**Product**
A battery-powered, eight-armed cargo drone that carries a slung load on a releasing hook.

**Who needs it**
Crews who supply building sites, pylons and mountain huts where no vehicle reaches and a helicopter costs too much.

**Volume and cost**
- 60 a year.
- Mid-priced for a professional tool. Cost matters, but not before safety.

**Flight**
- Lifts 200 kg and hovers with it for 15 minutes.
- Keeps flying with its load if any one rotor, motor or motor controller fails.
- The pilot can see from afar which way it points.
- Works in rain, dew and strong sun.

**Size and handling**
- At most 250 kg ready to fly, without load.
- At most 4.5 m across the rotor tips and 1.6 m high.
- With the arms off, the body passes a 1.2 m wide door.
- Each battery weighs at most 16 kg and is changed without tools.
- Survives a 4 g landing without load.

**Load and hook**
- Takes sling rings of up to 14 mm stock.
- The load may swing 40 degrees from plumb, any way, and may turn.
- The hook stays shut without power. It opens under full load by radio, or by hand with at most 50 N.
- The pilot sees the load's weight and whether the hook is locked.
- On the ground, the hook hangs at least 200 mm clear, open or shut.

**Safety on the ground**
- The crew can stop all rotors from outside the rotor circle.
- A latching stop button to IEC 60947-5-5 locks the drives off for work underneath.
- One broken wire must not stop the rotors in flight.

---

**What has to be lifted, and by how many rotors**

I budget 133 kg for the bare aircraft and 96 kg for batteries. With the load that makes 429 kg, or 4.21 kN of thrust in hover.

The first choice is one rotor on each arm or two. Within 4.5 m, and with 100 mm between tips, eight single rotors could be 1.17 m across. Their ideal hover power is 59 kW. Eight pairs of 1.04 m propellers need 67 kW, counting each pair as one disc, so pairs cost energy. The failure case decides. If a single rotor stops, I idle its opposite to keep the balance, and six rotors carry 1.33 times their hover thrust. With motors good for 1.46 times, 9% is left for control. With pairs I idle one rotor on the opposite arm, chosen to turn the other way, so that lift and yaw both balance. Fourteen rotors then carry 1.14 times, and 28% is left. I take sixteen rotors.

They stand 1,500 mm from the centre, with 258 mm between upper and lower blades. Each motor leans 3 degrees about its tube. In hover the side force is 263 N × sin 3° = 14 N, which at 1.5 m adds 21 N m of yaw to the 14.6 N m of drag torque. The two arms that mark the heading are green. Their motors lean and turn the other way, and key pins at the root keep arms of the two colours from being exchanged.

**Motors and their controllers**

Hover takes an estimated 3,350 rpm and 14.6 N m at each shaft. An outrunner with a 106 × 34 mm stator gives 16 N m continuously and 21.5 N m at peak, so it drives the propeller directly and I need no gearbox. Two 6002 bearings stand 25 mm apart. One end screw clamps bell, inner rings and spacer, because upper rotors pull on their shafts and lower ones push. Slots in the bell draw cooling air through the base.

I estimate 88 kW electrical in all. At 89 V that is 989 A, or 62 A a motor. Each controller sits outboard of its motor's mount in a sealed, finned 6061 housing, milled from solid. Its transistors face the housing's floor through a gap filler.

**Arms that come off**

One 80 × 2 mm tube weighs about the same as two of 40 × 2 mm, but shows the wash twice the width. I set two 40 mm tubes one above the other, 64 mm apart, and tie them with clamps and a plate at the tip. At full thrust a pair lifts 767 N at 0.98 m from the root. Less some 80 N m for the arm's own weight, that is about 670 N m, or 10.5 kN in each tube. The section through the root screw's hole has 218 mm² and sees 48 MPa. Bending between the clamps comes on top, but even two untied tubes would see only 155 MPa, well within 7075.

Carbon tubes would save about 4.5 kg of 429. I stay with 7075, which is sawn, drilled and bonded into turned collars.

Each collar's spigot enters a slit root block. Two M8 bolts clamp both spigots and pass through notches in them, which are to hold an arm that slips. Taking an arm off means lifting the cover, pulling six plugs through the hatch and drawing two bolts.

**The hub**

A hub milled from one piece would start as a billet of some 300 kg. I use two 3 mm plates of laser-cut 7075, with eight milled root blocks between them. At full thrust an arm, its own weight left out, puts 792 N m into its block. Over the 109 mm between the plates' middles that is 7.3 kN a plate, shared by two 8 mm dowels: 3.63 kN on the 8 × 2.2 mm behind the dowel's chamfer, or 206 MPa. Plates and blocks are reamed together and stay a set, since the screws' clearance holes locate nothing.

**Batteries and the floor under them**

Hover for 15 minutes takes 88 kW × 0.25 h = 22 kWh. Four packs would weigh 24 kg each, over the handling limit. Six of 14 kg would hold 24 kWh and leave about 2 minutes for landing, so I take six of 16 kg, which hold 6 × 89 V × 51 Ah = 27.2 kWh. They are 229 mm high, with 48 mm above them for a hand at plug and buckle. They lie in three rows on one flat deck, under cam-buckle straps, and slide out through the cage's middle openings by their handles.

The cage and legs are TIG welded from 6061 tube in a jig. In a 4 g landing the packs bend each of the two floor tubes with 257 N m. A bare 20 × 3 mm tube would see 431 MPa, above 6061's yield. A 4 mm keel, 50 mm deep, welded underneath brings this to about 70 MPa.

**Hanging a load that swings**

A hook on a 20 × 3 mm tube across the cage would bend it with 1,962 N × 0.887 m / 4 = 435 N m, or 729 MPa. Instead eight 8 mm steel rods run from the cage's corners toward one point below it. They stand 46.5 degrees from plumb. Between two rods the cone still reaches 44 degrees from plumb, so a pull at 40 degrees can be carried by tension alone. Such a load, held out steadily, pulls with 2.56 kN. If one rod took it all, its M8 thread would see 70 MPa.

Both swing axes of the hook pass through the rods' meeting point. Above them a swivel turns in two bushes and hangs on a thrust bearing over a ring load cell. At 40 degrees the side pull of 1.65 kN, 39 mm below the lower bush's middle, bends the hollow 16 mm journal with 172 MPa, and the load's weight adds 13 MPa of tension. Hardened 420 stainless, tempered low, yields above 1,000 MPa, so it bears that steadily. But the journal meets the fork's crown in a sharp corner, which needs a radius, and a fatigue sum for a swinging load.

The load's line runs 20 mm beside the jaw's pin, which gives 39 N m. A servo that held the jaw directly would need 26 times the 1.5 N m that this one is rated for. So the jaw's 91 mm tail rests on a half-moon sear, with about 450 N aimed through the sear's centre. The load can't turn it, and the hook stays shut without power. A servo horn that blocked the sear in flight would block the hand lever too. So the horn only presses the sear home once the jaw is shut, and parks as soon as both sensors report the hook locked. Turned the other way, the horn opens the sear; while it is parked, a hand lever can. The load then opens the jaw. Two sensors, on jaw and sear, report it locked.

**Current, signals and stopping**

Each pack feeds the copper bus rings through its own start unit: 165 A in hover, against 200 A rated. Each motor has its own 125 A fuse, so a shorted drive leaves the rest alive. Power and signal leads run inside the tubes. Commands reach each controller on two separate leads, though these share a plug and a lead in the hub.

Two run lines, each with its own converter, pass the stop receiver and the button. The drives go dead only when both lines do, so one broken wire can't stop the rotors. It is reported, and the aircraft can't be started again until it is mended.

**Building and servicing it**

The cage is welded and coated first. Hanger and hook follow, then the hub floor with its bus, the blocks, walls and top plate. Arms are built on the bench and plugged in. Packs and propellers come last. A motor unplugs from its controller and comes off by four screws.

**Check against the brief**

- 200 kg for 15 minutes: met on paper. Of 27.2 kWh, hover takes 22, or 22.6 at the 438 kg that the pieces and the load add up to. That leaves about 3 minutes, to be kept for landing; to be flown. The 27.2 kWh are nominal: what cold or aged packs give at this current must first be worked out from their maker's curves.
- Mass: met at the budgeted 229 kg. Adding up pieces and cables gives nearer 238 kg; still under 250, but by only 5%, so the first aircraft has to be weighed.
- Size: met, 4.04 m across and 1.41 m to the top of the blades' sweep. The body without arms is 0.99 m wide.
- Batteries: met on paper, 16 kg, no tools. The packs use up the whole limit, so they have to be weighed. Reaching plug and buckle in the 48 mm under the hub has to be tried with gloves.
- One rotor out: thrust is met. The other motors then need 16.7 to 17 N m, over their continuous 16, so the pilot should land. How long the windings bear that is open; if it is too short to bring the load down safely, the motors need a larger stator. In normal hover it is 14.6 to 14.9 N m; how warm the windings get there is to be measured. Control is to be tested.
- Heading: marked by two green arms among six grey ones; from how far they can be told apart is to be tried.
- Swing: met in reach, 45 degrees each way, and it turns without end. The swivel's journal still needs its radius and fatigue sum.
- Sling rings: met, with a 16 mm throat and a 20 mm gap at the open jaw.
- Hook clearance: met, 228 mm with the jaw open.
- Hook release: shut without power, met under a steady load. By radio, to be tested under load: the servo has 1.5 N m for an estimated 1.4. By hand, met on paper, since the horn is parked in flight: 1.4 N m / 0.04 m = 35 N at the lever's end, to be tested. Before it flies with a load, it also has to be tested whether the spring alone keeps the sear home through shaking and knocks.
- Weight and lock shown: measured on board, by the load cell and the two lock sensors. The pilot's display isn't in the model yet and has to be specified.
- 4 g landing: the battery floor's tubes hold on paper, with about 70 MPa against the some 105 MPa at which welded 6061 yields. Deck, legs and welds need a drop test.
- Remote stop, lock-out and broken wire: met in the circuit, to be tested.
- Rain, dew and sun: to be tested. Bay and controllers are sealed, but the motors are open and rely on varnish and bearing seals.
- Cost: not costed. Quotes for 60 a year have to be asked for before release.

Two more weak spots remain. The root clamps grip each spigot with an estimated 11 kN against 10.5, so the notches matter. What these bear isn't worked out yet; if it is under 10.5 kN, the bolts must sit deeper in the spigots. And each controller loses about 125 W at full current, by estimate, so the first one needs a heat run.

design.py (build123d, millimetres) builds the pieces and their assembly, and ends with product, the parts list, where each made piece names the folder of its shop programs. Its other words: bodies: what moves as one, the first standing still; joins: how the copies of a body hold; joints: a tree, each at 0 in the pose drawn; after: joints that move first; holds_by: the pair that keeps a setting, or hand, or load; stops: copies that meet at the end of a range; followers: pushed along until they touch; springs: their two ends; cables: drawn only; order: each copy with the way it comes from, and how far; show: about six seconds of the product at work; pushed: stays until it is moved on; carries: the load of its use; yearly: how many are made in a year; spec: the ratings, loads, sizes and flows of such a product; drives: what moves each axis; tools: tool points with their payload; balances: it walks, flies, swims or balances; tolerances: datums, sizes and fits that matter, by piece. Part 1 of 4:

FILE: design.py
"""Sixteen-rotor cargo drone for a slung load of 200 kg."""

import math
from functools import cache
from typing import NamedTuple

from build123d import *


# Layout
ARM_COUNT = 8
ARM_ANGLE = 360 / ARM_COUNT
GREEN_ARMS = (1, 2)  # the two arms that mark the heading; their motors lean and turn the other way
ARM_Z = 1250  # middle of the hub and of each pair of tubes
ROTOR_R = 1500
CANT = 3  # each motor leans about its tube, so that its thrust helps in yaw

HUB_R, HUB_H, PLATE_T = 505, 106, 3  # over the corners; clear height between the plates
FLOOR_Z = ARM_Z - HUB_H / 2
DECK_Z = ARM_Z + HUB_H / 2 + PLATE_T
WALL_R, WALL_L = 457, 308
TAB_L, TAB_AT, TAB_PLAY = 30, 90, 0.6
LAMP_L, LAMP_H, LAMP_T = 96, 12, 8
VENT_D, VENTS = 34, [(360, 50), (360, -50), (393, 0)]  # on each side: outward, along the side
SLOT_R, SLOT_AT, SLOT_L, SLOT_W = 383, 22, 44, 14  # two at each corner
HATCH, HAND_ROOM = 255, (120, 80)  # a recess at each corner of the hatch lets a hand reach the arm's plugs
STANDOFF_D, STANDOFF_R, STANDOFF_HOLE, SHORT_POST_L = 12, 290, 14, 27
COVER_FOOT, COVER_TOP, COVER_H, COVER_T, COVER_CORNER, COVER_EDGE = 326, 307, 30, 3, 20, 6
COVER_SCREW_R, COVER_HOLE, COVER_WASHER = 292, 7.5, (14, 5.3, 2)  # wide holes let the cover grow in the sun
GASKET_W, GASKET_T, GASKET_SQUEEZE = 10, 3, 1
ANTENNA_Y, ANTENNA_D, ANTENNA_H, ANTENNA_STUD = 341, 22, 90, 14  # two satellite antennas, which give the heading without a compass
RADIO_SIDES, RADIO_AT = (3, 0), (425, 100)  # the antennas of radio and stop receiver hang under the hub

# Arm root
NOSE_R, NOSE_L, NOSE_H, NOSE_CORNER = 498, 22, 124, 6
BLOCK_L, BLOCK_W, BLOCK_HOLE_DEPTH = 58, 65, 17.5
BLOCK_HOLES = [(x, y) for x in (-48, -13) for y in (-24.5, 24.5)]
BLOCK_DOWELS, DOWEL = [(-30.5, -24.5), (-30.5, 24.5)], (8, 16)  # they carry the arm's moment into each plate
DOWEL_DEPTH = DOWEL[1] - PLATE_T + 0.5
BLOCK_POCKET = (50, 22, 40, 7.5)  # wide, high, deep, corner
LOCK_AT, LOCK_D = 18.5, 8.2  # two upright bolts clamp both spigots, and pass through notches in them
BLOCK_SLIT, BLOCK_SLIT_END, BLOCK_RELIEF = 2, -26, 5  # each seat is slit on both sides, up to a drilled end
LOCKS = [(NOSE_L / 2, -LOCK_AT), (NOSE_L / 2, LOCK_AT)]
SPIGOT_D, SPIGOT_L, SPIGOT_PLAY, SPIGOT_BORE = 34, 60, 0.05, 24  # the arm's plugs pass the bore, one after the other
KEY_R, KEY_ANGLE, KEY_PIN, KEY_HOLE = 22, 25, (4, 10), (4.2, 5.5)  # two pins keep out an arm that is upside down or of the other colour
COLLAR_L, COLLAR_D, RIB_D, COLLAR_FLOOR = 88, 46, 54, 12
RIBS = [(0, 8), (26, 33), (50, 57), (74, COLLAR_L)]
COLLAR_PIN_AT, COLLAR_FLAT = 81, 26  # at the side, where bending leaves the tube unstressed

# Arm
TUBE_D, TUBE_WALL, TUBE_L, TUBE_PITCH, BOND_GAP = 40, 2, 982, 64, 0.1
TUBE_START = NOSE_R + NOSE_L + COLLAR_FLOOR
CLAMP_RADII = (890, 1205)
CLAMP_L, CLAMP_D, CLAMP_WEB, CLAMP_GAP, CLAMP_WAIST, CLAMP_SCREW_AT = 40, 48, 22, 1, 8, 10

# Motor mount, about the point where the motor's axis meets the tube's
MOUNT_IN, MOUNT_OUT, MOUNT_W, MOUNT_TOP, MOUNT_UNDER, MOUNT_FLANGE = -56, 28, 49, 25, -21, 18
MOUNT_STOP, MOUNT_SEAT = TUBE_START + TUBE_L - ROTOR_R, 40.2  # the painted tube slides in up to a shoulder
WING_IN, WING_T, WING_CORNER, MOUNT_CORNER = -26, 6, 10, 7.5
LUG_W, LUG_BOTTOM, SLIT_W, SLIT_END = 25, -30, 3, 10
PINCH_AT, PINCH_Z, MOUNT_PIN_AT = (-46, -22), -25.5, -32
MOTOR_HOLES = [(x, y) for x in (-12, 12) for y in (-30, 30)]  # four M5, 24 by 60
PILOT_D, PILOT_H = 37, 1.5
TIE_W, TIE_H, TIE_T, TIE_GAP = 62, 46, 4, 0.5  # a plate between the tubes ties upper and lower mount together
TIE_HOLES, TIE_HOLE_DEPTH = [(-19.5, -16), (19.5, -16)], 10.5

# Motor: an outrunner of 24 slots and 28 poles
MOTOR_D, RING_BORE, MAGNET_BORE, STATOR_D, STATOR_BORE = 116, 111, 107, 106, 70
SLOTS, POLES, MAGNET_GAP = 24, 28, 3
BASE_FOOT_D, BASE_HOLE_DEPTH, DISH_D, DISH_UNDER, DISH_TOP = 74, 10.6, 112, 30.5, 35
STACK_Z, STACK_H, COIL_R, COIL_RISE = 41, 34, 45, 4
BEARING_BORE, BEARING_D, BEARING_W, SEAT_SHOULDER, SEAT_PRESS = 15, 32, 9, 28.5, 0.02  # bearing 6002-2RS C3, in an N7 seat
COLUMN_TOP = STACK_Z + STACK_H
BEARING_Z = (32, COLUMN_TOP - BEARING_W)
SPACER_Z, SPACER_L, SPACER_BORE = BEARING_Z[0] + BEARING_W, BEARING_Z[1] - BEARING_Z[0] - BEARING_W, 15.25
SHAFT_END = BEARING_Z[0] + 0.3  # short, so that the end screw clamps bell, inner rings and spacer
RING_Z, BELL_UNDER, BELL_RIM, PROP_Z = 38, 80, 83, 91
BELL_HUB_D, BELL_HUB_Z, BELL_PRESS = 48, 77, 0.04
FAN_COUNT, FAN_W, FAN_R, FAN_TOP = 18, 10, 36, 88  # radial slots make the bell a fan, which draws air up through the winding
RACE_D, WASHER_T = 19, 2  # what bears on an inner ring
HEAD_D, HEAD_H, SHAFT_HOLE = 20, 8, 15  # the shaft's head centres the propeller
BASE_VENTS, BASE_CORES = (46, 14, 10), (25.5, 12, 8)  # radius, diameter, count
PHASE_PITCH, BULLET_END = 18, 20
BULLETS = [(-PHASE_PITCH, 5, 8), (0, 5, 8), (PHASE_PITCH, 5, 8), (-PHASE_PITCH / 2, 3, 5)]  # three phases and the thermistor: place, plug, hole
PROP_PCD, PROP_HUB, PRESSURE_PLATE, BLADE_SCREWS = 36, (84, 44, 12), (80, 42, 3), [(-32, 0), (32, 0)]
BLADE = [  # radius, chord, angle, thickness, lead of the chord's middle
    (30, 30, 0, 9, 0), (55, 28, 8, 9, 0), (80, 46, 19, 9, -2), (110, 66, 23, 8, -5), (150, 72, 21, 7.5, -6),
    (200, 70, 18, 7, -6), (250, 66, 16, 6, -5), (300, 61, 14, 5, -4), (350, 55, 13, 4.5, -3), (400, 49, 12, 4, -2),
    (445, 42, 11, 3.5, -2), (480, 34, 10, 3, -4), (505, 22, 9, 2, -10), (520, 8, 9, 1.2, -18)]

# Speed controller, from the rim of its housing outward
ESC_W, ESC_H, ESC_CORNER, ESC_WALL, ESC_FLOOR, ESC_BOTTOM = 86, 51, 4, 3, 6, -28
ESC_Z = ESC_BOTTOM + ESC_H / 2
FIN_COUNT, FIN_PITCH, FIN_T, FIN_H = 11, 6, 2, 12
ESC_HOLES, ESC_POST, ESC_FILLET, ESC_HOLE_DEPTH = [(x, y) for x in (-38, 38) for y in (-20.5, 20.5)], 4.5, 4.5, 7.5
ESC_BOARD_HOLES, ESC_LEDGE, ESC_BOARD_HOLE_DEPTH = [(-35.5, 7), (35.5, 7), (0, -18)], (32, 3), 5.6
ESC_TONGUE = (3.5, -14.5, 3)  # half width, tip and corner of the ledge under the board's long free edge
RUBBER_T, RUBBER_SQUEEZE, BUSH_LAND, BUSH_PLAY, BUSH_GRIP = 2, 0.4, 1.5, 0.2, 0.5
BOARD_T, CAPACITOR_Z, CAPACITOR_PITCH, CAPACITOR_H, LINK_POST = 2, 25, 11, 22, (7, 8)
SUPPLY_PADS, SUPPLY_PAD_HOLE = [(0, -CAPACITOR_PITCH / 2), (0, CAPACITOR_PITCH / 2)], 5.8  # plus, minus
LINK_PADS, LINK_PAD_HOLE = [(x, -CAPACITOR_PITCH / 2) for x in (-34, 34)], 4.3
FET_ROWS, FET_PITCH, BRIDGE_PITCH, FET_BOX, FILLER_T = (16.6, 6.2), 10.2, 20.8, (8.6, 9.5, 1.2), 0.5  # rows: high side, low side
FILLER_EDGE, ESC_RELIEF = FET_ROWS[1] - FET_BOX[1] / 2, (78, 14, 1.5)  # below the transistors the floor stands back from shunts and posts
ESC_BOARD_Z = CAPACITOR_Z + 2 * BOARD_T + LINK_POST[1]
ESC_DEPTH = ESC_BOARD_Z + FET_BOX[2] + FILLER_T
PHASE_PAD_Y, PHASE_POST, PHASE_TAB = 15.5, (7, 16), (8, 2)  # the socket's three tabs are screwed to posts on the board
PHASE_PADS = [(k * PHASE_PITCH, PHASE_PAD_Y) for k in (-1, 0, 1)]
SERIAL_PAD, THROTTLE_PAD, COIL_PAD = [(x, 14.5) for x in (-27.7, -PHASE_PITCH / 2, PHASE_PITCH / 2)]  # plugs on the board
PHASE_BODY, PHASE_FLANGE, PHASE_PLAY, PHASE_DEPTH, PHASE_COLLAR = (9, 45), (15, 71, 3), 0.4, 5, 7
PHASE_SCREWS, PHASE_BOSS = [(0, -29.5), (0, 29.5)], 5.5
POWER_LEAD, SIGNAL_LEAD, COMMAND_LEAD = 8, 4, 3  # over the silicone: 16 mm2, up to ten thin cores, up to four
BUSH_HOLES = [*((*pad, POWER_LEAD - BUSH_GRIP) for pad in SUPPLY_PADS), *((*at, COMMAND_LEAD - BUSH_GRIP) for at in ((11, 13), (4.5, 15.5)))]  # plus, minus, serial, throttle

# Cage and landing frame, TIG welded
CAGE_R, CAGE_Z = 480, 905
CAGE_FLAT = CAGE_R * math.cos(math.radians(ARM_ANGLE / 2))
CAGE_HALF = CAGE_R * math.sin(math.radians(ARM_ANGLE / 2))
RING_TUBE, POST_TUBE, BRACE_TUBE, LEG_TUBE = (20, 3), (20, 2), (16, 2), (25, 3)  # diameter, wall
RAIL_TUBE, KNEE_TUBE, BOSS_TUBE = (18, 2), (12, 1.5), (50, 3)
NOTCH_PLAY, NOTCH_LAND, WELD_VENT = 0.25, 0.8, 3
NODE_D, NODE_UNDER, NODE_OVER, NODE_SPIGOT = 24, 20, 26, 12
FLANGE_L, FLANGE_T, FLANGE_HOLE = 55, 6, 7  # coarse holes take up the welded cage's scatter
POST_L = FLOOR_Z - PLATE_T - FLANGE_T / 2 - CAGE_Z - NODE_OVER
LEG_SPLAY, LEG_L, FOOT_R, FOOT_NECK, FOOT_T, FOOT_STUD, PLUG_L, CAP_T = 12, 918, 14, 12, 4, 16, 20, 3
KEEL_L, KEEL_MIDDLE, KEEL_H, KEEL_END, KEEL_T = 850, 300, 50, 12, 4  # under each cross tube of the battery floor
BRACE_FOOT, BRACE_ANGLE, KNEE_REACH, KNEE_Z, RAIL_Z, CROSS_Z, BOSS_H = 24, 32, 92, 790, 85, 530, 26

# Batteries: three rows of two packs
PACK_W, PACK_L, PACK_H, PACK_EDGE, PACK_GAP, PACK_PITCH = 216, 238, 229, 6, 12, 233
PACK_SOCKET = (55, -110, 10)  # mouth of the socket on the lid
HANDLE_W, HANDLE_REACH, HANDLE_BAR, HANDLE_Z = 130, 44, 14, 172
STRAKE_T, STRAKE_H, STRAKE_Z, STRAKE_L = 7.5, 10, 4, 200  # they keep the rows apart
TRAY_T, TRAY_BEND, TRAY_W, TRAY_L, TRAY_LIP, LIP_L = 2, 2, 703, 512, 16, 464
STRAP_W, STRAP_T, STRAP_SLOT_W, STRAP_BAR = 25, 1.5, 5, 8
ROW_PLACES = (-PACK_PITCH, PACK_PITCH, 0)
TRAY_SLOTS, TRAY_SLOT = [(row + x, y) for row in ROW_PLACES for x in (-62, 62) for y in (-205, -100, -60, -20, 20, 60, 100, 205)], (60, 20)
BUFFERS = [(row + x, 0) for row in ROW_PLACES for x in (-72, 72)]  # they keep the two packs of a row apart
TRAY_Z = CAGE_Z + RING_TUBE[0] / 2

# Power and avionics in the hub
CARRIER_IN, CARRIER_OUT, CARRIER_T, RING_SCREW_HOLE, TIP_ROOM = 76, 212, 15, 11.5, (7, 4)
PLUS_R, TANG_R, MINUS_R, BUS_W, BUS_T = 120, 162, 196, 20, 5
BUS_Z = FLOOR_Z + CARRIER_T + BUS_T
RING_SCREW_ANGLE, BOARD_SCREW_ANGLE, TRAY_POST_ANGLE, TRAY_POST_R = -9, 11.25, 33.75, 97
PALM_T, CONE_WASHER, PACK_LEAD, PACK_LEAD_AT, PACK_LEAD_Z = 3.5, (11, 5.3, 1.2), 10, 7, 31
BAR_AT, BAR_W, BAR_T, BAR_SLOT = 12, 16, 3, 7  # two copper links join each start unit to the rings
JOGGLE_AT, JOGGLE_RISE, JOGGLE_ANGLE, JOGGLE_BEND = 25, 10, 30, 3  # the plus link steps over the minus ring
FUSE_AT, FUSE_D, FUSE_L, TAG_W, TAG_T = 12, 17.7, 26, 12.7, 1.6  # BS 88-4 with bolted tags, size LET
SOCKET_IN, SOCKET_OUT, SOCKET_W, SOCKET_H, PLUG_NOSE, PLUG_GRIP = 172, 238, 72, 32, 12, 22
POLE_PITCH, POLE_Z, SIGNAL_Z = 18, 10, 25  # four power plugs in a row, and a signal plug over each pair
POLE_GRIP, POLE_NOSE, PLUS_NOSE, MINUS_NOSE = (15, 30), 14, 13, 11.5  # one 8 mm contact in each; plus is round and minus square
M8_PLUG, M8_NOSE = (8.5, 24), (6, 6)  # IEC 61076-2-104
UNIT_IN, UNIT_L, UNIT_W, UNIT_H, UNIT_HOLES = 240, 100, 64, 46, (255, 325)
STUD_R, STUD_HOLE, STUD_BLOCK_IN, STUD_BLOCK_W, STUD_BLOCK_Z = 220, 9, 213, 40, 8  # a start unit's terminal block reaches into the bay
START_SIDES, CONVERTER_SIDES, STOP_SIDE, LAMP_SIDE, RADAR_SIDE = (1, 2, 3, 5, 6, 7), (0, 4), 4, 5, 1
STOP_R, STOP_HOLE = 430, 22.3
HUB_BOARD_R, HUB_BOARD_SCREW_R, HUB_PLUG_R, INNER_PLUG_R = 90, 83, 66, 48
HOOK_LEAD_X, HOOK_LEAD_HOLE, HOOK_LEAD_WINDOW = -21, 12, 20
DAMPER_D, DAMPER_H, DECK_R, DECK_T = 15, 15, 107, 2
AVIONICS_Z = FLOOR_Z + CARRIER_T + SHORT_POST_L + DAMPER_H + DECK_T
PILOT_X, PILOT_BOX, RECEIVER_Y, STOP_RECEIVER_X, RECEIVER_BOX, MODULE_HOLES = -20, (90, 46, 26), 65, 75, (60, 40, 20), (-22, 22)
DECK_WINDOW_X, THROTTLE_WINDOW_X, DECK_WINDOW, PILOT_PLUG_Y = 40, -80, (44, 16), 17
THROTTLE_PLUG_X, THROTTLE_PLUG_Y, RECEIVER_PLUG_Y, BUTTON_PLUG_Y = -38, 14, 5.3, 4

# A closed bay keeps rain and tools off the bus, the hub board and the avionics; heights are above the hub's floor
BAY_R, BAY_WALL, BAY_H, BAY_RIM, BAY_JOINT, BAY_LID_T, BAY_GASKET_W = 230, 3, 90, 246, 0.05, 2, 7
BAY_SCREW_R, BAY_RIB, BAY_SCREW_HOLE, BAY_SCREW_CLEAR, BAY_PLAY = 242, 8, (2.8, 13), 4, 0.4
SIGNAL_WAY, HIGH_WAY, HIGH_WAY_D = 34, 73, 6.4
UNIT_WINDOW, UNIT_PAD = (44, 31), (58, UNIT_H)  # each unit's face closes a window in the wall, on a gasket

# The radar looks down from the rear rail, under all of the frame
RADAR_X, RADAR_BOX, RADAR_HOLES, RADAR_INSET, BRACKET_T, BRACKET_LAP = -25, (64, 44, 20), (-24, 24), 34, 3, 5

# Hanger: eight rods meet under the cross. Both swing axes pass through their apex, so that a swinging load only pulls on them
ROD_D, ROD_L, ROD_ANGLE, ROD_THREADS, ROD_GRIP, ROD_HOLE = 8, 635, 43.5, (12, 24), 10, 8.4
APEX_Z = CAGE_Z - CAGE_R * math.tan(math.radians(ROD_ANGLE))
HANGER_FACE, HANGER_RIM, HANGER_UNDER, HANGER_SKIRT, HANGER_RECESS, NUT_SEAT, NUT_SEAT_D = 60, 7, 32.5, 25, 55, 10, 19
TOWER_D, TOWER_TOP, TOWER_FOOT = 30, 94, 4  # it holds the swivel's upper bush, and passes the cross's boss with 7 of room all round
CELL_D, CELL_BORE, CELL_H, THRUST_D, THRUST_T = 30, 13.2, 10, 22, 4
BALL_RACE, SWIVEL_BUSH = (30, 12, 13), (18, 16, 12)  # thrust ball bearing 53201 on its spherical seat U201
JOURNAL_D, NECK_D, STEM_D, STEM_TOP, STEM_THREAD = 16, 12, 10, 134, 15
STEM_BORE, STEM_BORE_DEPTH, JOURNAL_BORE = 6, 46, 8
SLIP_RING, SLIP_STUB, SLIP_ARM = (22, 20), (5.9, 8), (11, 2, 5.6)  # the arm's width, thickness and slot
SLIP_SLEEVE = (STEM_BORE + 0.3, 4.5)  # outside and bore of the rubber sleeve that the stem's bore squeezes
STAY_R, STAY_L, STAY_GRIP = 34, 110, 7.5  # a threaded rod in the hanger keeps the slip ring's case from turning
FORK_D, FORK_CROWN, FORK_W, EAR_W, LEAD_GROOVE, SWING = 52, 23, 48, 20, (8, 5), 45
LINK_BOX, LINK_PLAY, CROSS_PIN_D, CROSS_PIN_HOLE = (32, 20, 22), 0.4, 14, 10.2

# Hook, about its upper pin
HOOK_LEAN = 13
JAW_T, CHEEK_GAP, CHEEK_T, PIN_D, PIN_PLAY = 20, 20.4, 6, 10, 0.05
HOOK_T = CHEEK_GAP + 2 * CHEEK_T
HOOK_W, HOOK_L, HOOK_HEAD, HOOK_NECK, HOOK_SHOULDER, THROAT_W, THROAT_TOP = 64, 198, 12, -36, -54, 16, -148
LIP_END = -180  # the short leg leaves a gap of 20 to the open jaw
JAW_OVER = 0.5  # degrees that the jaw shuts past the sear, so that this snaps back behind it
JAW_PIN, JAW_HUB, JAW_OPEN, TAIL_L, TAIL_SIDES, TOE_L, TOE_UNDER = (-20, -180), 12, 60, 91, (-8, 5), 47, -9
TAIL_RAMP, TIP_R, BEARING_ANGLE = 18, 1, 10  # the ramp pushes the sear aside as the jaw is shut
SEAR_D, SEAR_BUSH, SEAR_HOME, SEAR_TURN = 12, (14, 12, 6), -47, 50
SEAR_HEAD, SEAR_LUG, SEAR_FILLET, SEAR_SLOT, SEAR_FLOAT = (22, 15), 5.5, 0.5, JAW_T + 2.4, 0.2
PIN_CLIP, SEAR_CLIP = (8, 16, 1), (9, 18.5, 1.1)  # DIN 6799: groove, outside, thickness
LEVER_D, LEVER_HOLE, LEVER_REACH, LEVER_TAIL, LEVER_Z, LEVER_GROOVE = 6, 6.1, 41, 10, -5, (4.8, 1.5)
SPRING_ARM, SPRING_D, SPRING_WIRE, SPRING_COILS, SPRING_FREE, SPRING_L, SPRING_PIN = 15, 6, 0.7, 30, 30, 36, (4, 16)
SENSOR_AT, SENSOR_L, SENSOR_SETBACK, SENSOR_LEAD, SENSOR_WAY = (-27, -142), 18, 0.5, 2.5, (-17.5, -23)
SENSOR_ARM, LEAD_HOLE_OVER, LEAD_HOLE = 26, 15, 5  # a second sensor sees the sear's lever at home; locked is both in series
SPACER_D, HOOK_BOLT_HOLE = 10, 5.2
STOP_ALONG = 42  # from the jaw's pin along its tail to the pin that stops the toe when shut and the tail when open
SERVO_W, SERVO_ENDS, SERVO_FACE, SERVO_EARS, SERVO_H, EAR_L, EAR_T = 20, (-30, 10), 17, 10, 38, 7, 2.5
SERVO_HOLES = [(x, y) for x in (-5, 5) for y in (-34, 14)]
HORN, HORN_Z, SERVO_PLUG_Z, HORN_BACK = (6, 20, 5), 1.5, -28, 60
HORN_LOCKED, HORN_OPEN = 1 - HORN_BACK, SEAR_TURN - 1  # a degree short of the lever's stops, so that the servo never stalls on them
HORN_PARKED = -5  # in flight; clear of both faces of the sear's lug, so that a hand can turn the sear all the way
HOUSING_WALL, HOUSING_FOOT, HOOD_W, HOOD_H, SLEEVE_D = 2.5, 4, 22, 13, 8

# Standard fasteners: head diameter, head height and key size; across flats and height of nuts; outside, bore and thickness of washers
CAP_HEADS = {3: (5.5, 3, 2.5), 4: (7, 4, 3), 5: (8.5, 5, 4), 6: (10, 6, 5), 8: (13, 8, 6)}
BUTTON_HEADS = {3: (5.7, 1.65, 2), 4: (7.6, 2.2, 2.5), 5: (9.5, 2.75, 3), 6: (10.5, 3.3, 4)}
LOCK_NUTS = {5: (8, 4.7, 6.2), 6: (10, 5.2, 7), 8: (13, 6.8, 9.2), 10: (16, 8.4, 11.4)}
WASHERS = {5: (10, 5.3, 1), 6: (12, 6.4, 1.6), 8: (16, 8.4, 1.6)}
TAPPING_HEADS = {2.9: (5.5, 2.4), 3.5: (6.6, 2.9)}
CLEAR = {3: 3.4, 4: 4.5, 5: 5.5, 6: 6.6}
PITCH = {3: 0.5, 4: 0.7, 5: 0.8, 6: 1, 8: 1.25, 10: 1.5}

UPWARD = (Align.CENTER, Align.CENTER, Align.MIN)
DOWNWARD = (Align.CENTER, Align.CENTER, Align.MAX)


def sin(angle):
    return math.sin(math.radians(angle))


def cos(angle):
    return math.cos(math.radians(angle))


def polar(radius, angle):
    return radius * cos(angle), radius * sin(angle)


def circle_of(radius, count, start=0, step=None):
    return [polar(radius, start + k * (step or 360 / count)) for k in range(count)]


def on_side(side, out, along):
    """A point of the hub's plan, given outward from the centre and along one of the eight sides."""
    angle = side * ARM_ANGLE
    return out * cos(angle) - along * sin(angle), out * sin(angle) + along * cos(angle)


def profile(outline):
    """The half section of a turned piece, from its corners (radius, z)."""
    with BuildSketch(Plane.XZ) as section:
        Polygon(*outline, align=None)
    return section.sketch


def octagon(flat, corner=0):
    with BuildSketch() as plan:
        RegularPolygon(flat / cos(ARM_ANGLE / 2), ARM_COUNT, rotation=ARM_ANGLE / 2)
        if corner:
            fillet(plan.vertices(), corner)
    return plan.sketch


# ---------------------------------------------------------------- hub

STANDOFFS = circle_of(STANDOFF_R, 2 * ARM_COUNT, ARM_ANGLE / 4)
COVER_SCREWS = circle_of(COVER_SCREW_R, ARM_COUNT)
TRAY_POSTS = circle_of(TRAY_POST_R, 4, TRAY_POST_ANGLE)
HUB_BOARD_SCREWS = circle_of(HUB_BOARD_SCREW_R, ARM_COUNT, BOARD_SCREW_ANGLE)
BAY_SCREWS = circle_of(BAY_SCREW_R, 2 * ARM_COUNT, ARM_ANGLE / 4)
PLATE_DOWELS = [on_side(k + 0.5, NOSE_R + x, y) for k in range(ARM_COUNT) for x, y in BLOCK_DOWELS]
RADIO_HOLES = [on_side(side, *RADIO_AT) for side in RADIO_SIDES]
KEYS = [(side * KEY_R * sin(KEY_ANGLE), KEY_R * cos(KEY_ANGLE)) for side in (1, -1)]  # across and up from an upper tube's axis


def plate_plan():
    """What both hub plates share: outline, vents, wall slots and the holes for blocks and standoffs."""
    with BuildSketch() as plan:
        RegularPolygon(HUB_R, ARM_COUNT, rotation=ARM_ANGLE / 2)
        RegularPolygon(NOSE_R - 0.2, ARM_COUNT, major_radius=False, mode=Mode.INTERSECT)
        with PolarLocations(0, ARM_COUNT):
            with Locations(*VENTS):
                Circle(VENT_D / 2, mode=Mode.SUBTRACT)
            with Locations(*[(WALL_R + PLATE_T / 2, at) for at in (-TAB_AT, TAB_AT)]):
                Rectangle(PLATE_T + TAB_PLAY, TAB_L + TAB_PLAY, mode=Mode.SUBTRACT)
        with PolarLocations(0, ARM_COUNT, ARM_ANGLE / 2):
            with Locations((SLOT_R, -SLOT_AT), (SLOT_R, SLOT_AT)):
                SlotOverall(SLOT_L, SLOT_W, mode=Mode.SUBTRACT)
            with Locations(*[(NOSE_R + x, y) for x, y in BLOCK_HOLES]):
                Circle(CLEAR[6] / 2, mode=Mode.SUBTRACT)
        with Locations(*STANDOFFS):
            Circle(CLEAR[5] / 2, mode=Mode.SUBTRACT)
        with Locations(*PLATE_DOWELS):
            Circle(DOWEL[0] / 2, mode=Mode.SUBTRACT)  # reamed together with the blocks
    return plan.sketch


@cache
def make_top_plate():
    with BuildPart() as plate:
        extrude(plate_plan(), PLATE_T, dir=(0, 0, 1))
        with BuildSketch():
            add(octagon(HATCH))
            with PolarLocations(HATCH, ARM_COUNT, ARM_ANGLE / 2):
                RectangleRounded(*HAND_ROOM, 20)
        extrude(amount=PLATE_T, mode=Mode.SUBTRACT)
        with Locations(*COVER_SCREWS):
            Hole(CLEAR[5] / 2)
        with Locations((0, -ANTENNA_Y), (0, ANTENNA_Y)):
            Hole(12.3 / 2)  # M12 stud
    return plate.part


@cache
def make_bottom_plate():
    with BuildPart() as plate:
        extrude(plate_plan(), PLATE_T, dir=(0, 0, 1))
        with Locations(*TRAY_POSTS):
            Hole(CLEAR[5] / 2)
        with Locations(*[on_side(side, out, 0) for side in range(ARM_COUNT) for out in UNIT_HOLES]):
            Hole(CLEAR[4] / 2)
        with Locations(*BAY_SCREWS):
            Hole(BAY_SCREW_CLEAR / 2)
        with Locations(*RADIO_HOLES):
            Hole(12.3 / 2)  # M12 stud
        with Locations(on_side(STOP_SIDE, STOP_R, 0)):
            Hole(STOP_HOLE / 2)  # panel hole of IEC 60947-5-1
        with Locations((HOOK_LEAD_X, 0)):
            Hole(HOOK_LEAD_HOLE / 2)
    return plate.part


@cache
def make_wall():
    with BuildPart() as wall:
        with BuildSketch():
            Rectangle(WALL_L, HUB_H)
            with Locations((-TAB_AT, 0), (TAB_AT, 0)):
                Rectangle(TAB_L, HUB_H + 2 * PLATE_T)
            SlotOverall(LAMP_L, LAMP_H, mode=Mode.SUBTRACT)
        extrude(amount=PLATE_T)
    return wall.part


@cache
def make_root_block():
    """The nose's back face is x = 0; the corners of both plates butt against it. Each bolt's 14 kN close the slits on the spigots."""
    wide, high, deep, corner = BLOCK_POCKET
    with BuildPart() as block:
        with BuildSketch(Plane.YZ):
            RectangleRounded(BLOCK_W, NOSE_H, NOSE_CORNER)
        extrude(amount=NOSE_L)
        Box(BLOCK_L, BLOCK_W, HUB_H, align=(Align.MAX, Align.CENTER, Align.CENTER))
        with Locations(Plane.YZ.offset(NOSE_L)):
            with Locations((0, -TUBE_PITCH / 2), (0, TUBE_PITCH / 2)):
                CounterSinkHole(SPIGOT_D / 2, SPIGOT_D / 2 + 0.8, counter_sink_angle=90)
            with Locations((0, TUBE_PITCH / 2)), Locations(*KEYS):
                Hole(KEY_HOLE[0] / 2, KEY_HOLE[1])
        with BuildSketch(Plane.YZ.offset(-BLOCK_L)):
            RectangleRounded(wide, high, corner)
        extrude(amount=deep, mode=Mode.SUBTRACT)
        with BuildSketch(Plane.XZ), Locations((BLOCK_SLIT_END, -TUBE_PITCH / 2), (BLOCK_SLIT_END, TUBE_PITCH / 2)):
            Rectangle(NOSE_L - BLOCK_SLIT_END, BLOCK_SLIT, align=(Align.MIN, Align.CENTER))
            Circle(BLOCK_RELIEF / 2)
        extrude(amount=BLOCK_W / 2, both=True, mode=Mode.SUBTRACT)
        with Locations(*LOCKS):
            Hole(LOCK_D / 2)
        for face in (Plane.XY, Plane.XY.rotated((180, 0, 0))):
            with Locations(face.offset(HUB_H / 2)):
                with Locations(*BLOCK_HOLES):
                    Hole(6 / 2, BLOCK_HOLE_DEPTH)  # M6
                with Locations(*BLOCK_DOWELS):
                    Hole(DOWEL[0] / 2, DOWEL_DEPTH)  # reamed together with the plates
    return block.part


def pillar(length, deep):
    """A round spacer, tapped M5 from both ends."""
    with BuildPart() as spacer:
        Cylinder(STANDOFF_D / 2, length, align=UPWARD)
        chamfer(spacer.edges().filter_by(GeomType.CIRCLE), 0.5)
        with Locations(Plane.XY.offset(length), Plane.XY.rotated((180, 0, 0))):
            Hole(5 / 2, deep)
    return spacer.part


@cache
def make_standoff():
    return pillar(HUB_H, STANDOFF_HOLE)


@cache
def make_short_post():
    return pillar(SHORT_POST_L, SHORT_POST_L)


def cover_body(wall=0, below=0):
    """The cover's outside, or with a wall the room in it; below carries its sides on under the rim."""
    rim = GASKET_T - GASKET_SQUEEZE
    slope = (COVER_FOOT - COVER_TOP) / (COVER_H - rim)
    with BuildPart() as body:
        for z in (rim - below, COVER_H - wall):
            with BuildSketch(Plane.XY.offset(z)):
                add(octagon(COVER_FOOT - slope * (z - rim) - wall * math.hypot(1, slope)))
        loft(ruled=True)
        fillet(body.edges().group_by(Axis.Z)[1], COVER_CORNER - wall)
        fillet(body.edges().group_by(Axis.Z)[-1], COVER_EDGE - wall)
    return body.part


@cache
def make_cover():
    with BuildPart() as cover:
        add(cover_body())
        add(cover_body(COVER_T, 1), mode=Mode.SUBTRACT)
        with Locations(*COVER_SCREWS):
            Hole(COVER_HOLE / 2)
    return cover.part


@cache
def make_gasket():
    with BuildPart() as gasket:
        extrude(octagon(COVER_FOOT + 2, COVER_CORNER), GASKET_T)
        extrude(octagon(COVER_FOOT + 2 - GASKET_W, COVER_CORNER - GASKET_W), GASKET_T, mode=Mode.SUBTRACT)
    return gasket.part


# ---------------------------------------------------------------- arms

SPIGOT_R, SOCKET_R = (SPIGOT_D - SPIGOT_PLAY) / 2, TUBE_D / 2 + BOND_GAP
COLLAR_OUTLINE = [
    (SPIGOT_BORE / 2 + 1, -SPIGOT_L), (SPIGOT_R - 1, -SPIGOT_L), (SPIGOT_R, 1 - SPIGOT_L), (SPIGOT_R, -0.6), (SPIGOT_R + 0.6, 0),
    (RIB_D / 2 - 1, 0), (RIB_D / 2, 1), (RIB_D / 2, COLLAR_L - 1), (RIB_D / 2 - 1, COLLAR_L),
    (SOCKET_R + 1, COLLAR_L), (SOCKET_R, COLLAR_L - 1), (SOCKET_R, COLLAR_FLOOR),
    (SPIGOT_BORE / 2 + 1, COLLAR_FLOOR), (SPIGOT_BORE / 2, COLLAR_FLOOR - 1), (SPIGOT_BORE / 2, 1 - SPIGOT_L)]
COLLAR_GROOVES = [(a[1], b[0]) for a, b in zip(RIBS, RIBS[1:])]
TUBE_ROOT_HOLE = (COLLAR_PIN_AT - COLLAR_FLOOR, 5.2)  # place along the tube, diameter
TUBE_TIP_HOLE = (ROTOR_R + MOUNT_PIN_AT - TUBE_START, 4.2)
TUBE_TIP_WAYS = [(side * cos(CANT), -sin(CANT), 0) for side in (1, -1)]  # one serves an upper motor, one a lower


@cache
def make_root_collar():
    with BuildPart() as collar:
        revolve(profile(COLLAR_OUTLINE), Axis.Z)
        for start, end in COLLAR_GROOVES:
            with BuildSketch(Plane.XY.offset(start)):
                Circle(RIB_D)
                Circle(COLLAR_D / 2, mode=Mode.SUBTRACT)
            extrude(amount=end - start, mode=Mode.SUBTRACT)
        with Locations((-LOCK_AT, 0, -NOSE_L / 2), (LOCK_AT, 0, -NOSE_L / 2)):
            Cylinder(LOCK_D / 2, RIB_D, rotation=(90, 0, 0), mode=Mode.SUBTRACT)
        with Locations(Plane((COLLAR_FLAT, 0, COLLAR_PIN_AT), (0, 1, 0), (1, 0, 0))):
            Box(RIB_D, 20, 5, align=UPWARD, mode=Mode.SUBTRACT)
            Hole(5 / 2, 10)  # M5 locating screw
        with Locations(*KEYS):
            Cylinder(KEY_HOLE[0] / 2, KEY_HOLE[1], align=UPWARD, mode=Mode.SUBTRACT)
    return collar.part


@cache
def make_arm_tube():
    with BuildPart() as tube:
        with BuildSketch():
            Circle(TUBE_D / 2)
            Circle(TUBE_D / 2 - TUBE_WALL, mode=Mode.SUBTRACT)
        extrude(amount=TUBE_L)
        with Locations(Plane((0, 0, TUBE_ROOT_HOLE[0]), z_dir=(1, 0, 0))):
            Cylinder(TUBE_ROOT_HOLE[1] / 2, 2 * TUBE_D, mode=Mode.SUBTRACT)
        with Locations(*[Plane((0, 0, TUBE_TIP_HOLE[0]), z_dir=way) for way in TUBE_TIP_WAYS]):
            Cylinder(TUBE_TIP_HOLE[1] / 2, TUBE_D, align=UPWARD, mode=Mode.SUBTRACT)
    return tube.part


@cache
def make_clamp_half():
    seats = [(0, -TUBE_PITCH / 2), (0, TUBE_PITCH / 2)]
    with BuildPart() as half:
        with BuildSketch() as section:
            with Locations(*seats):
                Circle(CLAMP_D / 2)
            Rectangle(CLAMP_WEB, TUBE_PITCH)
            fillet(section.vertices().filter_by(lambda v: abs(v.Y) < TUBE_PITCH / 2), CLAMP_WAIST)
            with Locations(*seats):
                Circle(TUBE_D / 2, mode=Mode.SUBTRACT)
            split(bisect_by=Plane.YZ.offset(CLAMP_GAP / 2))
        extrude(amount=CLAMP_L / 2, both=True)
        with Locations(Plane.YZ.offset(CLAMP_WEB / 2)):
            with Locations((0, -CLAMP_SCREW_AT)):
                Hole(CLEAR[5] / 2)
            with Locations((0, CLAMP_SCREW_AT)):
                Hole(5 / 2)  # M5
    return half.part


@cache
def make_motor_mount():
    length, big = MOUNT_OUT - MOUNT_IN, 200
    steps = (  # width that stays, how far outward the step goes, and how high
        (LUG_W, MOUNT_OUT + MOUNT_CORNER, ESC_BOTTOM), (LUG_W, MOUNT_FLANGE, MOUNT_UNDER), (MOUNT_W, MOUNT_FLANGE, MOUNT_TOP - WING_T), (MOUNT_W, WING_IN, MOUNT_TOP))
    with BuildPart() as mount:
        with BuildSketch(Plane.XY.offset(LUG_BOTTOM)):
            with Locations(((MOUNT_IN + MOUNT_OUT) / 2, 0)):
                Rectangle(length, ESC_W)
        extrude(amount=MOUNT_TOP - LUG_BOTTOM)
        for width, end, top in steps:
            with BuildSketch(Plane.XY.offset(LUG_BOTTOM)):
                with Locations(*[(end - big / 2, side * (width + big) / 2) for side in (-1, 1)]):
                    RectangleRounded(big, big, MOUNT_CORNER)
            extrude(amount=top - LUG_BOTTOM, mode=Mode.SUBTRACT)
        fillet(mount.edges().filter_by(Axis.Z).filter_by(lambda e: e.center().X < 0 and abs(e.center().Y) > ESC_W / 2 - 1), WING_CORNER)
        with Locations(Plane((MOUNT_IN, 0, 0), (0, 1, 0), (-1, 0, 0))):
            CounterSinkHole(MOUNT_SEAT / 2, MOUNT_SEAT / 2 + 0.6, MOUNT_STOP - MOUNT_IN, 90)
            Hole(TUBE_D / 2 - TUBE_WALL)
        with Locations(*[Plane((MOUNT_IN, y, z), z_dir=(-1, 0, 0)) for y, z in TIE_HOLES]):
            Hole(4 / 2, TIE_HOLE_DEPTH)  # M4
        with BuildSketch(Plane.XY.offset(LUG_BOTTOM)):
            with Locations((SLIT_END, 0)):
                SlotOverall(big, SLIT_W, align=(Align.MAX, Align.CENTER))
        extrude(amount=-LUG_BOTTOM, mode=Mode.SUBTRACT)
        with Locations(*[Plane((x, LUG_W / 2, PINCH_Z), z_dir=(0, 1, 0)) for x in PINCH_AT]):
            Hole(CLEAR[5] / 2, LUG_W / 2)
            Hole(5 / 2, LUG_W)  # M5
        with Locations(Plane((MOUNT_PIN_AT, MOUNT_W / 2, 0), z_dir=(0, 1, 0))):
            Hole(4 / 2, 10)  # M4 locating screw, which sets the cant
        with Locations((0, 0, MOUNT_TOP)):
            Hole(PILOT_D / 2, PILOT_H + 0.2)
            with Locations(*MOTOR_HOLES):
                Hole(CLEAR[5] / 2, WING_T)
        with Locations(Plane.YZ.offset(MOUNT_OUT)), Locations(*[(y, z + ESC_Z) for y, z in ESC_HOLES]):
            Hole(4 / 2, ESC_HOLE_DEPTH)  # M4
    return mount.part


@cache
def make_tie_plate():
    """Its holes lean with the two mounts; it is turned round on the green arms."""
    holes = [(y * cos(CANT) + z * sin(CANT), tier * (TUBE_PITCH / 2 - y * sin(CANT) + z * cos(CANT))) for tier in (1, -1) for y, z in TIE_HOLES]
    with BuildPart() as tie:
        with BuildSketch() as outline:
            Rectangle(TIE_W, TIE_H)
            with GridLocations(0, TUBE_PITCH, 1, 2):
                Circle(TUBE_D / 2 + TIE_GAP, mode=Mode.SUBTRACT)
            fillet(outline.vertices().filter_by(lambda v: abs(v.Y) > TIE_H / 2 - 1), 2)
            with Locations(*holes):
                Circle(CLEAR[4] / 2, mode=Mode.SUBTRACT)
        extrude(amount=TIE_T)
    return tie.part


# ---------------------------------------------------------------- motors

SEAT_R, PILOT_R = (BEARING_D - SEAT_PRESS) / 2, PILOT_D / 2 - 0.025
BASE_OUTLINE = [
    (SEAT_R + 0.5, MOUNT_TOP - PILOT_H), (PILOT_R - 0.4, MOUNT_TOP - PILOT_H), (PILOT_R, MOUNT_TOP - PILOT_H + 0.4), (PILOT_R, MOUNT_TOP),
    (BASE_FOOT_D / 2 - 0.5, MOUNT_TOP), (BASE_FOOT_D / 2, MOUNT_TOP + 0.5), (BASE_FOOT_D / 2, DISH_UNDER), (DISH_D / 2 - 1, DISH_UNDER),
    (DISH_D / 2, DISH_UNDER + 1), (DISH_D / 2, DISH_TOP - 0.5), (DISH_D / 2 - 0.5, DISH_TOP),
    (STATOR_BORE / 2 + 1.5, DISH_TOP), (STATOR_BORE / 2 + 1.5, STACK_Z), (STATOR_BORE / 2, STACK_Z), (STATOR_BORE / 2, COLUMN_TOP - 1), (STATOR_BORE / 2 - 1, COLUMN_TOP),
    (SEAT_R + 0.5, COLUMN_TOP), (SEAT_R, COLUMN_TOP - 0.5), (SEAT_R, BEARING_Z[1]), (SEAT_SHOULDER / 2, BEARING_Z[1]),
    (SEAT_SHOULDER / 2, SPACER_Z), (SEAT_R, SPACER_Z), (SEAT_R, MOUNT_TOP - PILOT_H + 0.5)]
BELL_BORE = (BEARING_BORE - BELL_PRESS) / 2
BELL_OUTLINE = [
    (BELL_BORE + 0.3, COLUMN_TOP), (RACE_D / 2, COLUMN_TOP), (RACE_D / 2, BELL_HUB_Z), (BELL_HUB_D / 2 - 0.5, BELL_HUB_Z),
    (BELL_HUB_D / 2, BELL_HUB_Z + 0.5), (BELL_HUB_D / 2, BELL_UNDER), (RING_BORE / 2 - 0.53, BELL_UNDER), (RING_BORE / 2 - 0.03, BELL_UNDER + 0.5),
    (RING_BORE / 2 - 0.03, BELL_RIM), (MOTOR_D / 2, BELL_RIM), (MOTOR_D / 2, PROP_Z - 2), (MOTOR_D / 2 - 1, PROP_Z - 1),
    (BELL_HUB_D / 2, PROP_Z), (BELL_BORE + 0.6, PROP_Z), (BELL_BORE, PROP_Z - 0.6), (BELL_BORE, COLUMN_TOP + 0.3)]
SHAFT_OUTLINE = [
    (0, SHAFT_END), (BEARING_BORE / 2 - 0.6, SHAFT_END), (BEARING_BORE / 2, SHAFT_END + 0.6), (BEARING_BORE / 2, PROP_Z),
    (HEAD_D / 2, PROP_Z), (HEAD_D / 2, PROP_Z + HEAD_H - 1), (HEAD_D / 2 - 1, PROP_Z + HEAD_H), (0, PROP_Z + HEAD_H)]
PROP_HOLES = circle_of(PROP_PCD / 2, 4, 45)
BASE_VENT_HOLES = circle_of(BASE_VENTS[0], BASE_VENTS[2], 45, 30)
BASE_CORE_HOLES = circle_of(BASE_CORES[0], BASE_CORES[2])


@cache
def make_motor_base():
    with BuildPart() as base:
        revolve(profile(BASE_OUTLINE), Axis.Z)
        with Locations(*BASE_CORE_HOLES):
            Hole(BASE_CORES[1] / 2)
        with Locations((0, 0, MOUNT_TOP)), Locations(*MOTOR_HOLES):
            Cylinder(5 / 2, BASE_HOLE_DEPTH, align=UPWARD, mode=Mode.SUBTRACT)  # M5
        with Locations(*BASE_VENT_HOLES):
            Hole(BASE_VENTS[1] / 2)
        for y, _, hole in BULLETS:
            with Locations((COIL_R, y)):
                Hole(hole / 2)
    return base.part


@cache
def make_bell():
    with BuildPart() as bell:
        revolve(profile(BELL_OUTLINE), Axis.Z)
        with Locations(*PROP_HOLES):
            Hole(5 / 2)  # M5
        with BuildSketch(Plane.XY.offset(BELL_UNDER)), PolarLocations(FAN_R - FAN_W / 2, FAN_COUNT):
            SlotOverall(MOTOR_D / 2, FAN_W, align=(Align.MIN, Align.CENTER))
        extrude(amount=FAN_TOP - BELL_UNDER, mode=Mode.SUBTRACT)
    return bell.part


@cache
def make_motor_shaft():
    with BuildPart() as shaft:
        revolve(profile(SHAFT_OUTLINE), Axis.Z)
        with Locations(Plane((0, 0, SHAFT_END), z_dir=(0, 0, -1))):
            Hole(6 / 2, SHAFT_HOLE)  # M6
    return shaft.part


def ring(outer, bore, length):
    with BuildPart() as part:
        Cylinder(outer / 2, length, align=UPWARD)
        Hole(bore / 2)
    return part.part


@cache
def make_end_washer():
    return ring(RACE_D, CLEAR[6], WASHER_T)


@cache
def make_bearing_spacer():
    return ring(RACE_D, SPACER_BORE, SPACER_L)


@cache
def make_pressure_plate():
    with BuildPart() as plate:
        with BuildSketch():
            SlotOverall(*PRESSURE_PLATE[:2])
            Circle(7, mode=Mode.SUBTRACT)
            with Locations(*PROP_HOLES, *BLADE_SCREWS):
                Circle(CLEAR[5] / 2, mode=Mode.SUBTRACT)
        extrude(amount=PRESSURE_PLATE[2])
    return plate.part


@cache
def make_stator():
    with BuildPart() as stator:
        with BuildSketch(Plane.XY.offset(STACK_Z)):
            Circle(STATOR_D / 2)
            with PolarLocations(STATOR_D / 2, SLOTS, 180 / SLOTS):
                Rectangle(5, 2.5, mode=Mode.SUBTRACT)
            Circle(STATOR_BORE / 2 + 0.03, mode=Mode.SUBTRACT)
        extrude(amount=STACK_H)
        with PolarLocations(COIL_R, SLOTS), Locations((0, 0, STACK_Z + STACK_H / 2)):
            Box(11, 9.5, STACK_H + 2 * COIL_RISE)
        for y, bullet, _ in BULLETS:
            with Locations((COIL_R, y, BULLET_END)):
                Cylinder(bullet / 2, STACK_Z - BULLET_END, align=UPWARD)
    return stator.part


@cache
def make_magnet_ring():
    with BuildPart() as rotor:
        with BuildSketch(Plane.XY.offset(STACK_Z)):
            Circle(RING_BORE / 2 + 1)
            Circle(MAGNET_BORE / 2, mode=Mode.SUBTRACT)
            with PolarLocations(RING_BORE / 2, POLES):
                Rectangle(8, MAGNET_GAP, mode=Mode.SUBTRACT)
        extrude(amount=STACK_H)
        with BuildSketch(Plane.XY.offset(RING_Z)):
            Circle(MOTOR_D / 2)
            Circle(RING_BORE / 2, mode=Mode.SUBTRACT)
        extrude(amount=BELL_RIM - RING_Z)
    return rotor.part


def aerofoil(radius, chord, angle, thick, lead, sense):
    """A cambered section of the blade along +x, which pulls toward +z; sense is the side of y that it moves to."""
    def point(f, side):
        half = 5 * thick * (0.297 * f**0.5 - 0.126 * f - 0.352 * f**2 + 0.284 * f**3 - 0.102 * f**4) + 0.2 * f
        ahead, up = chord * (0.5 - f), chord * (0.12 * f * (1 - f) - 0.02) + side * half
        return radius, sense * (lead + ahead * cos(angle) - up * sin(angle)), ahead * sin(angle) + up * cos(angle)

    stations = (1, 0.75, 0.5, 0.28, 0.12, 0.03)
    points = [*(point(f, 1) for f in stations), point(0, 0), *(point(f, -1) for f in reversed(stations))]
    return Face(Wire([Edge.make_spline(points, parameters=list(range(len(points)))), Edge.make_line(points[-1], points[0])]))


def propeller(sense):
    length, width, height = PROP_HUB
    with BuildPart() as prop:
        blade = loft([aerofoil(*row, sense) for row in BLADE])
        add(blade, rotation=(0, 0, 180))
        with BuildSketch():
            SlotOverall(length, width)
        extrude(amount=height / 2, both=True)
        Hole(HEAD_D / 2 + 0.05)
        with Locations(*PROP_HOLES):
            Hole(5.3 / 2)
        with Locations(*BLADE_SCREWS):
            Hole(5 / 2)  # M5 bush in each blade's root
    return prop.part


@cache
def make_clockwise_propeller():
    return propeller(-1)

@cache
def make_anticlockwise_propeller():
    return propeller(1)  # each arm has one of each hand, so that their torques cancel


def esc_corners(inset=0, ledges=False):
    """The corners (x, y, radius) of the room in the controller's housing, between its four posts or its three ledges for the board."""
    x, y = ESC_W / 2 - ESC_WALL - inset, ESC_H / 2 - ESC_WALL - inset
    post = [size - ESC_POST - inset for size in ESC_HOLES[-1]]
    notch = ESC_LEDGE if ledges else post
    half = [(post[0], -y, ESC_FILLET), (post[0], -post[1], 1), (x, -post[1], ESC_FILLET), (x, notch[1], ESC_FILLET), (*notch, 1), (notch[0], y, ESC_FILLET)]
    if ledges:
        half = [ESC_TONGUE, (ESC_TONGUE[0], -y, ESC_FILLET), *half]
    return half + [(-a, b, radius) for a, b, radius in reversed(half)]


def esc_room(inset=0, ledges=False):
    corners = esc_corners(inset, ledges)
    with BuildSketch() as room:
        Polygon(*[corner[:2] for corner in corners], align=None)
        for x, y, radius in corners:
            fillet(room.vertices().sort_by_distance((x, y))[0], radius)
    return room.sketch


@cache
def make_controller_housing():
    """Its rim stops on the mount, round the recess in which the lead bush is squeezed."""
    with BuildPart() as housing:
        with BuildSketch():
            RectangleRounded(ESC_W, ESC_H, ESC_CORNER)
        extrude(amount=ESC_DEPTH + ESC_FLOOR)
        with Locations((0, 0, ESC_DEPTH + ESC_FLOOR)), GridLocations(FIN_PITCH, 0, FIN_COUNT, 1):
            Box(FIN_T, ESC_H, FIN_H, align=UPWARD)
        extrude(esc_room(-BUSH_LAND), RUBBER_T - RUBBER_SQUEEZE, dir=(0, 0, 1), mode=Mode.SUBTRACT)
        extrude(esc_room(), ESC_BOARD_Z, dir=(0, 0, 1), mode=Mode.SUBTRACT)
        extrude(esc_room(ledges=True), ESC_DEPTH, dir=(0, 0, 1), mode=Mode.SUBTRACT)
        with BuildSketch(Plane.XY.offset(ESC_DEPTH)), Locations((0, FILLER_EDGE)):
            RectangleRounded(*ESC_RELIEF[:2], ESC_FILLET, align=(Align.CENTER, Align.MAX))
        extrude(amount=ESC_RELIEF[2], mode=Mode.SUBTRACT)
        with Locations(*ESC_HOLES):
            Hole(CLEAR[4] / 2)
        with Locations((0, 0, ESC_BOARD_Z)), Locations(*ESC_BOARD_HOLES):
            Cylinder(3 / 2, ESC_BOARD_HOLE_DEPTH, align=UPWARD, mode=Mode.SUBTRACT)  # M3, blind
        with BuildSketch(Plane((0, ESC_H / 2, COIL_R - MOUNT_OUT), (0, 0, 1), (0, 1, 0))):
            SlotOverall(PHASE_BODY[1] + PHASE_PLAY, PHASE_BODY[0] + PHASE_PLAY, rotation=90)
            with Locations(*PHASE_SCREWS):
                Circle(3 / 2)  # M3
        extrude(amount=-ESC_WALL - 2, mode=Mode.SUBTRACT)
    return housing.part


@cache
def make_lead_bush():
    """It seals the housing against the mount and grips the four leads, and so relieves their joints on the boards."""
    with BuildPart() as bush:
        extrude(esc_room(BUSH_PLAY - BUSH_LAND), RUBBER_T, dir=(0, 0, 1))
        for x, y, d in BUSH_HOLES:
            with Locations((x, y)):
                Hole(d / 2)
    return bush.part


@cache
def make_lead_seal():
    """It lies under the flange of the socket into which the motor plugs."""
    with BuildPart() as seal:
        with BuildSketch():
            RectangleRounded(*PHASE_FLANGE[:2], 3)
            SlotOverall(PHASE_BODY[1], PHASE_BODY[0], rotation=90, mode=Mode.SUBTRACT)
            with Locations(*PHASE_SCREWS):
                Circle(PHASE_BOSS / 2, mode=Mode.SUBTRACT)
        extrude(amount=RUBBER_T)
    return seal.part


@cache
def make_controller_board():
    with BuildPart() as board:
        extrude(esc_room(0.5), BOARD_T, dir=(0, 0, 1))
        with Locations(*ESC_BOARD_HOLES):
            Hole(3.2 / 2)
        with Locations(*LINK_PADS):
            Hole(LINK_PAD_HOLE / 2)
    return board.part


@cache
def make_capacitor_board():
    """It stands on the controller board's two posts, and ends under the motor's socket."""
    with BuildPart() as board:
        extrude(esc_room(0.5), BOARD_T, dir=(0, 0, 1))
        split(bisect_by=Plane.XZ.offset(-CAPACITOR_PITCH))
        with Locations(*SUPPLY_PADS):
            Hole(SUPPLY_PAD_HOLE / 2)
        with Locations(*LINK_PADS):
            Hole(LINK_PAD_HOLE / 2)
    return board.part


# ---------------------------------------------------------------- cage and legs


class Strut(NamedTuple):
    """A tube from p to q, where its axis meets those of two others: start and end give their diameter and direction."""

    tube: tuple
    p: Vector
    q: Vector
    start: tuple
    end: tuple

    def plane(self):
        along, host = (self.q - self.p).normalized(), self.start[1]
        return Plane(self.p, host - along * host.dot(along), along)

    def notches(self):
        """For each end, in the tube's own frame: centre, axis and diameter of the notch, and the plane that trims its ears."""
        plane, ends = self.plane(), []
        for z, inward, (host, way) in ((0, 1, self.start), ((self.q - self.p).length, -1, self.end)):
            axis = Vector(way.dot(plane.x_dir), way.dot(plane.y_dir), way.dot(plane.z_dir))
            normal = (Vector(0, 0, 1) - axis * axis.Z).normalized() * inward
            land = math.sqrt(((host + NOTCH_PLAY) / 2) ** 2 - (self.tube[0] / 2 - NOTCH_LAND) ** 2)
            ends.append((Vector(0, 0, z), axis, host + NOTCH_PLAY, Plane(Vector(0, 0, z) + normal * land, z_dir=normal)))
        return ends


def on_leg(z, angle=0):
    """The point of a leg's axis at height z; angle is the way in which the leg stands from the centre."""
    return Vector(*polar(CAGE_FLAT + (CAGE_Z - z) * sin(LEG_SPLAY) / cos(LEG_SPLAY), angle), z)


def leg_host(angle=0):
    return LEG_TUBE[0], (on_leg(CAGE_Z, angle) - on_leg(0, angle)).normalized()


def on_ring(along, z=CAGE_Z):
    return Vector(CAGE_FLAT, along, z)


NODE_HOST, POST_HOST, RING_HOST = (NODE_D, Vector(0, 0, 1)), (POST_TUBE[0], Vector(0, 0, 1)), (RING_TUBE[0], Vector(0, 1, 0))
FLOOR_HOST, FLOOR_BAY = (RING_TUBE[0], Vector(1, 0, 0)), 2 * CAGE_FLAT / 3
BRACE_TOP = CAGE_Z + (CAGE_HALF - BRACE_FOOT) * cos(BRACE_ANGLE) / sin(BRACE_ANGLE)
RING_SIDE = Strut(RING_TUBE, on_ring(-CAGE_HALF), on_ring(CAGE_HALF), NODE_HOST, NODE_HOST)
RING_LEFT, RING_RIGHT = (Strut(RING_TUBE, on_ring(side * CAGE_HALF), on_ring(0), NODE_HOST, leg_host()) for side in (1, -1))
CROSS_TUBE = Strut(RING_TUBE, Vector(-CAGE_FLAT, 0, CAGE_Z), on_ring(0), RING_HOST, RING_HOST)
FLOOR_LINK = Strut(BRACE_TUBE, Vector(0, -FLOOR_BAY / 2, CAGE_Z), Vector(0, FLOOR_BAY / 2, CAGE_Z), FLOOR_HOST, FLOOR_HOST)  # a strap passes over it
BRACES = [Strut(BRACE_TUBE, on_ring(side * BRACE_FOOT), on_ring(side * CAGE_HALF, BRACE_TOP), (RING_TUBE[0], Vector(0, side, 0)), POST_HOST) for side in (1, -1)]
KNEES = [Strut(KNEE_TUBE, on_ring(side * KNEE_REACH), on_leg(KNEE_Z), (RING_TUBE[0], Vector(0, side, 0)), leg_host()) for side in (1, -1)]
RAIL = Strut(RAIL_TUBE, on_leg(RAIL_Z), on_leg(RAIL_Z, 90), leg_host(), leg_host(90))
SPOKE = Strut(RAIL_TUBE, Vector(0, 0, CROSS_Z), on_leg(CROSS_Z), (BOSS_TUBE[0], Vector(0, 0, 1)), leg_host())


def notched_tube(strut):
    diameter, wall = strut.tube
    length = (strut.q - strut.p).length
    with BuildPart() as tube:
        with BuildSketch():
            Circle(diameter / 2)
            Circle(diameter / 2 - wall, mode=Mode.SUBTRACT)
        extrude(amount=length)
        for centre, axis, notch, trim in strut.notches():
            split(bisect_by=trim)
            with Locations(Plane(centre, z_dir=axis)):
                Cylinder(notch / 2, 8 * notch, mode=Mode.SUBTRACT)
        with Locations(Plane((-diameter / 2, 0, length / 2), z_dir=(-1, 0, 0))):
            Hole(WELD_VENT / 2, diameter / 2)
    return tube.part


@cache
def make_ring_side():
    return notched_tube(RING_SIDE)


@cache
def make_ring_left():
    return notched_tube(RING_LEFT)


@cache
def make_ring_right():
    return notched_tube(RING_RIGHT)


@cache
def make_cross_tube():
    return notched_tube(CROSS_TUBE)


@cache
def make_floor_link():
    return notched_tube(FLOOR_LINK)


@cache
def make_brace():
    return notched_tube(BRACES[0])


@cache
def make_knee():
    return notched_tube(KNEES[0])


@cache
def make_rail():
    return notched_tube(RAIL)


@cache
def make_spoke():
    return notched_tube(SPOKE)


@cache
def make_keel():
    """Its top edge is welded under a cross tube, which then bears the packs in a landing at 5 g with 87 MPa."""
    half = [(KEEL_MIDDLE / 2, -KEEL_H), (KEEL_L / 2, -KEEL_END), (KEEL_L / 2, 0)]
    with BuildPart() as keel:
        with BuildSketch() as outline:
            Polygon(*half, *[(-x, y) for x, y in reversed(half)], align=None)
            fillet(outline.vertices().filter_by(lambda v: v.Y < -1), 8)
        extrude(amount=KEEL_T)
    return keel.part


@cache
def make_radar_bracket():
    """About the radar's middle; its rear edge is welded on top of the rail."""
    with BuildPart() as bracket:
        with BuildSketch():
            with Locations((0, -RADAR_BOX[1] / 2)):
                RectangleRounded(RADAR_BOX[0], RADAR_BOX[1] / 2 + RADAR_INSET + BRACKET_LAP, 4, align=(Align.CENTER, Align.MIN))
            with Locations(*[(x, 0) for x in RADAR_HOLES]):
                Circle(CLEAR[4] / 2, mode=Mode.SUBTRACT)
        extrude(amount=BRACKET_T)
    return bracket.part


def plain_tube(tube, length):
    return ring(tube[0], tube[0] - 2 * tube[1], length)


@cache
def make_leg():
    return plain_tube(LEG_TUBE, LEG_L)


@cache
def make_cage_post():
    return plain_tube(POST_TUBE, POST_L)
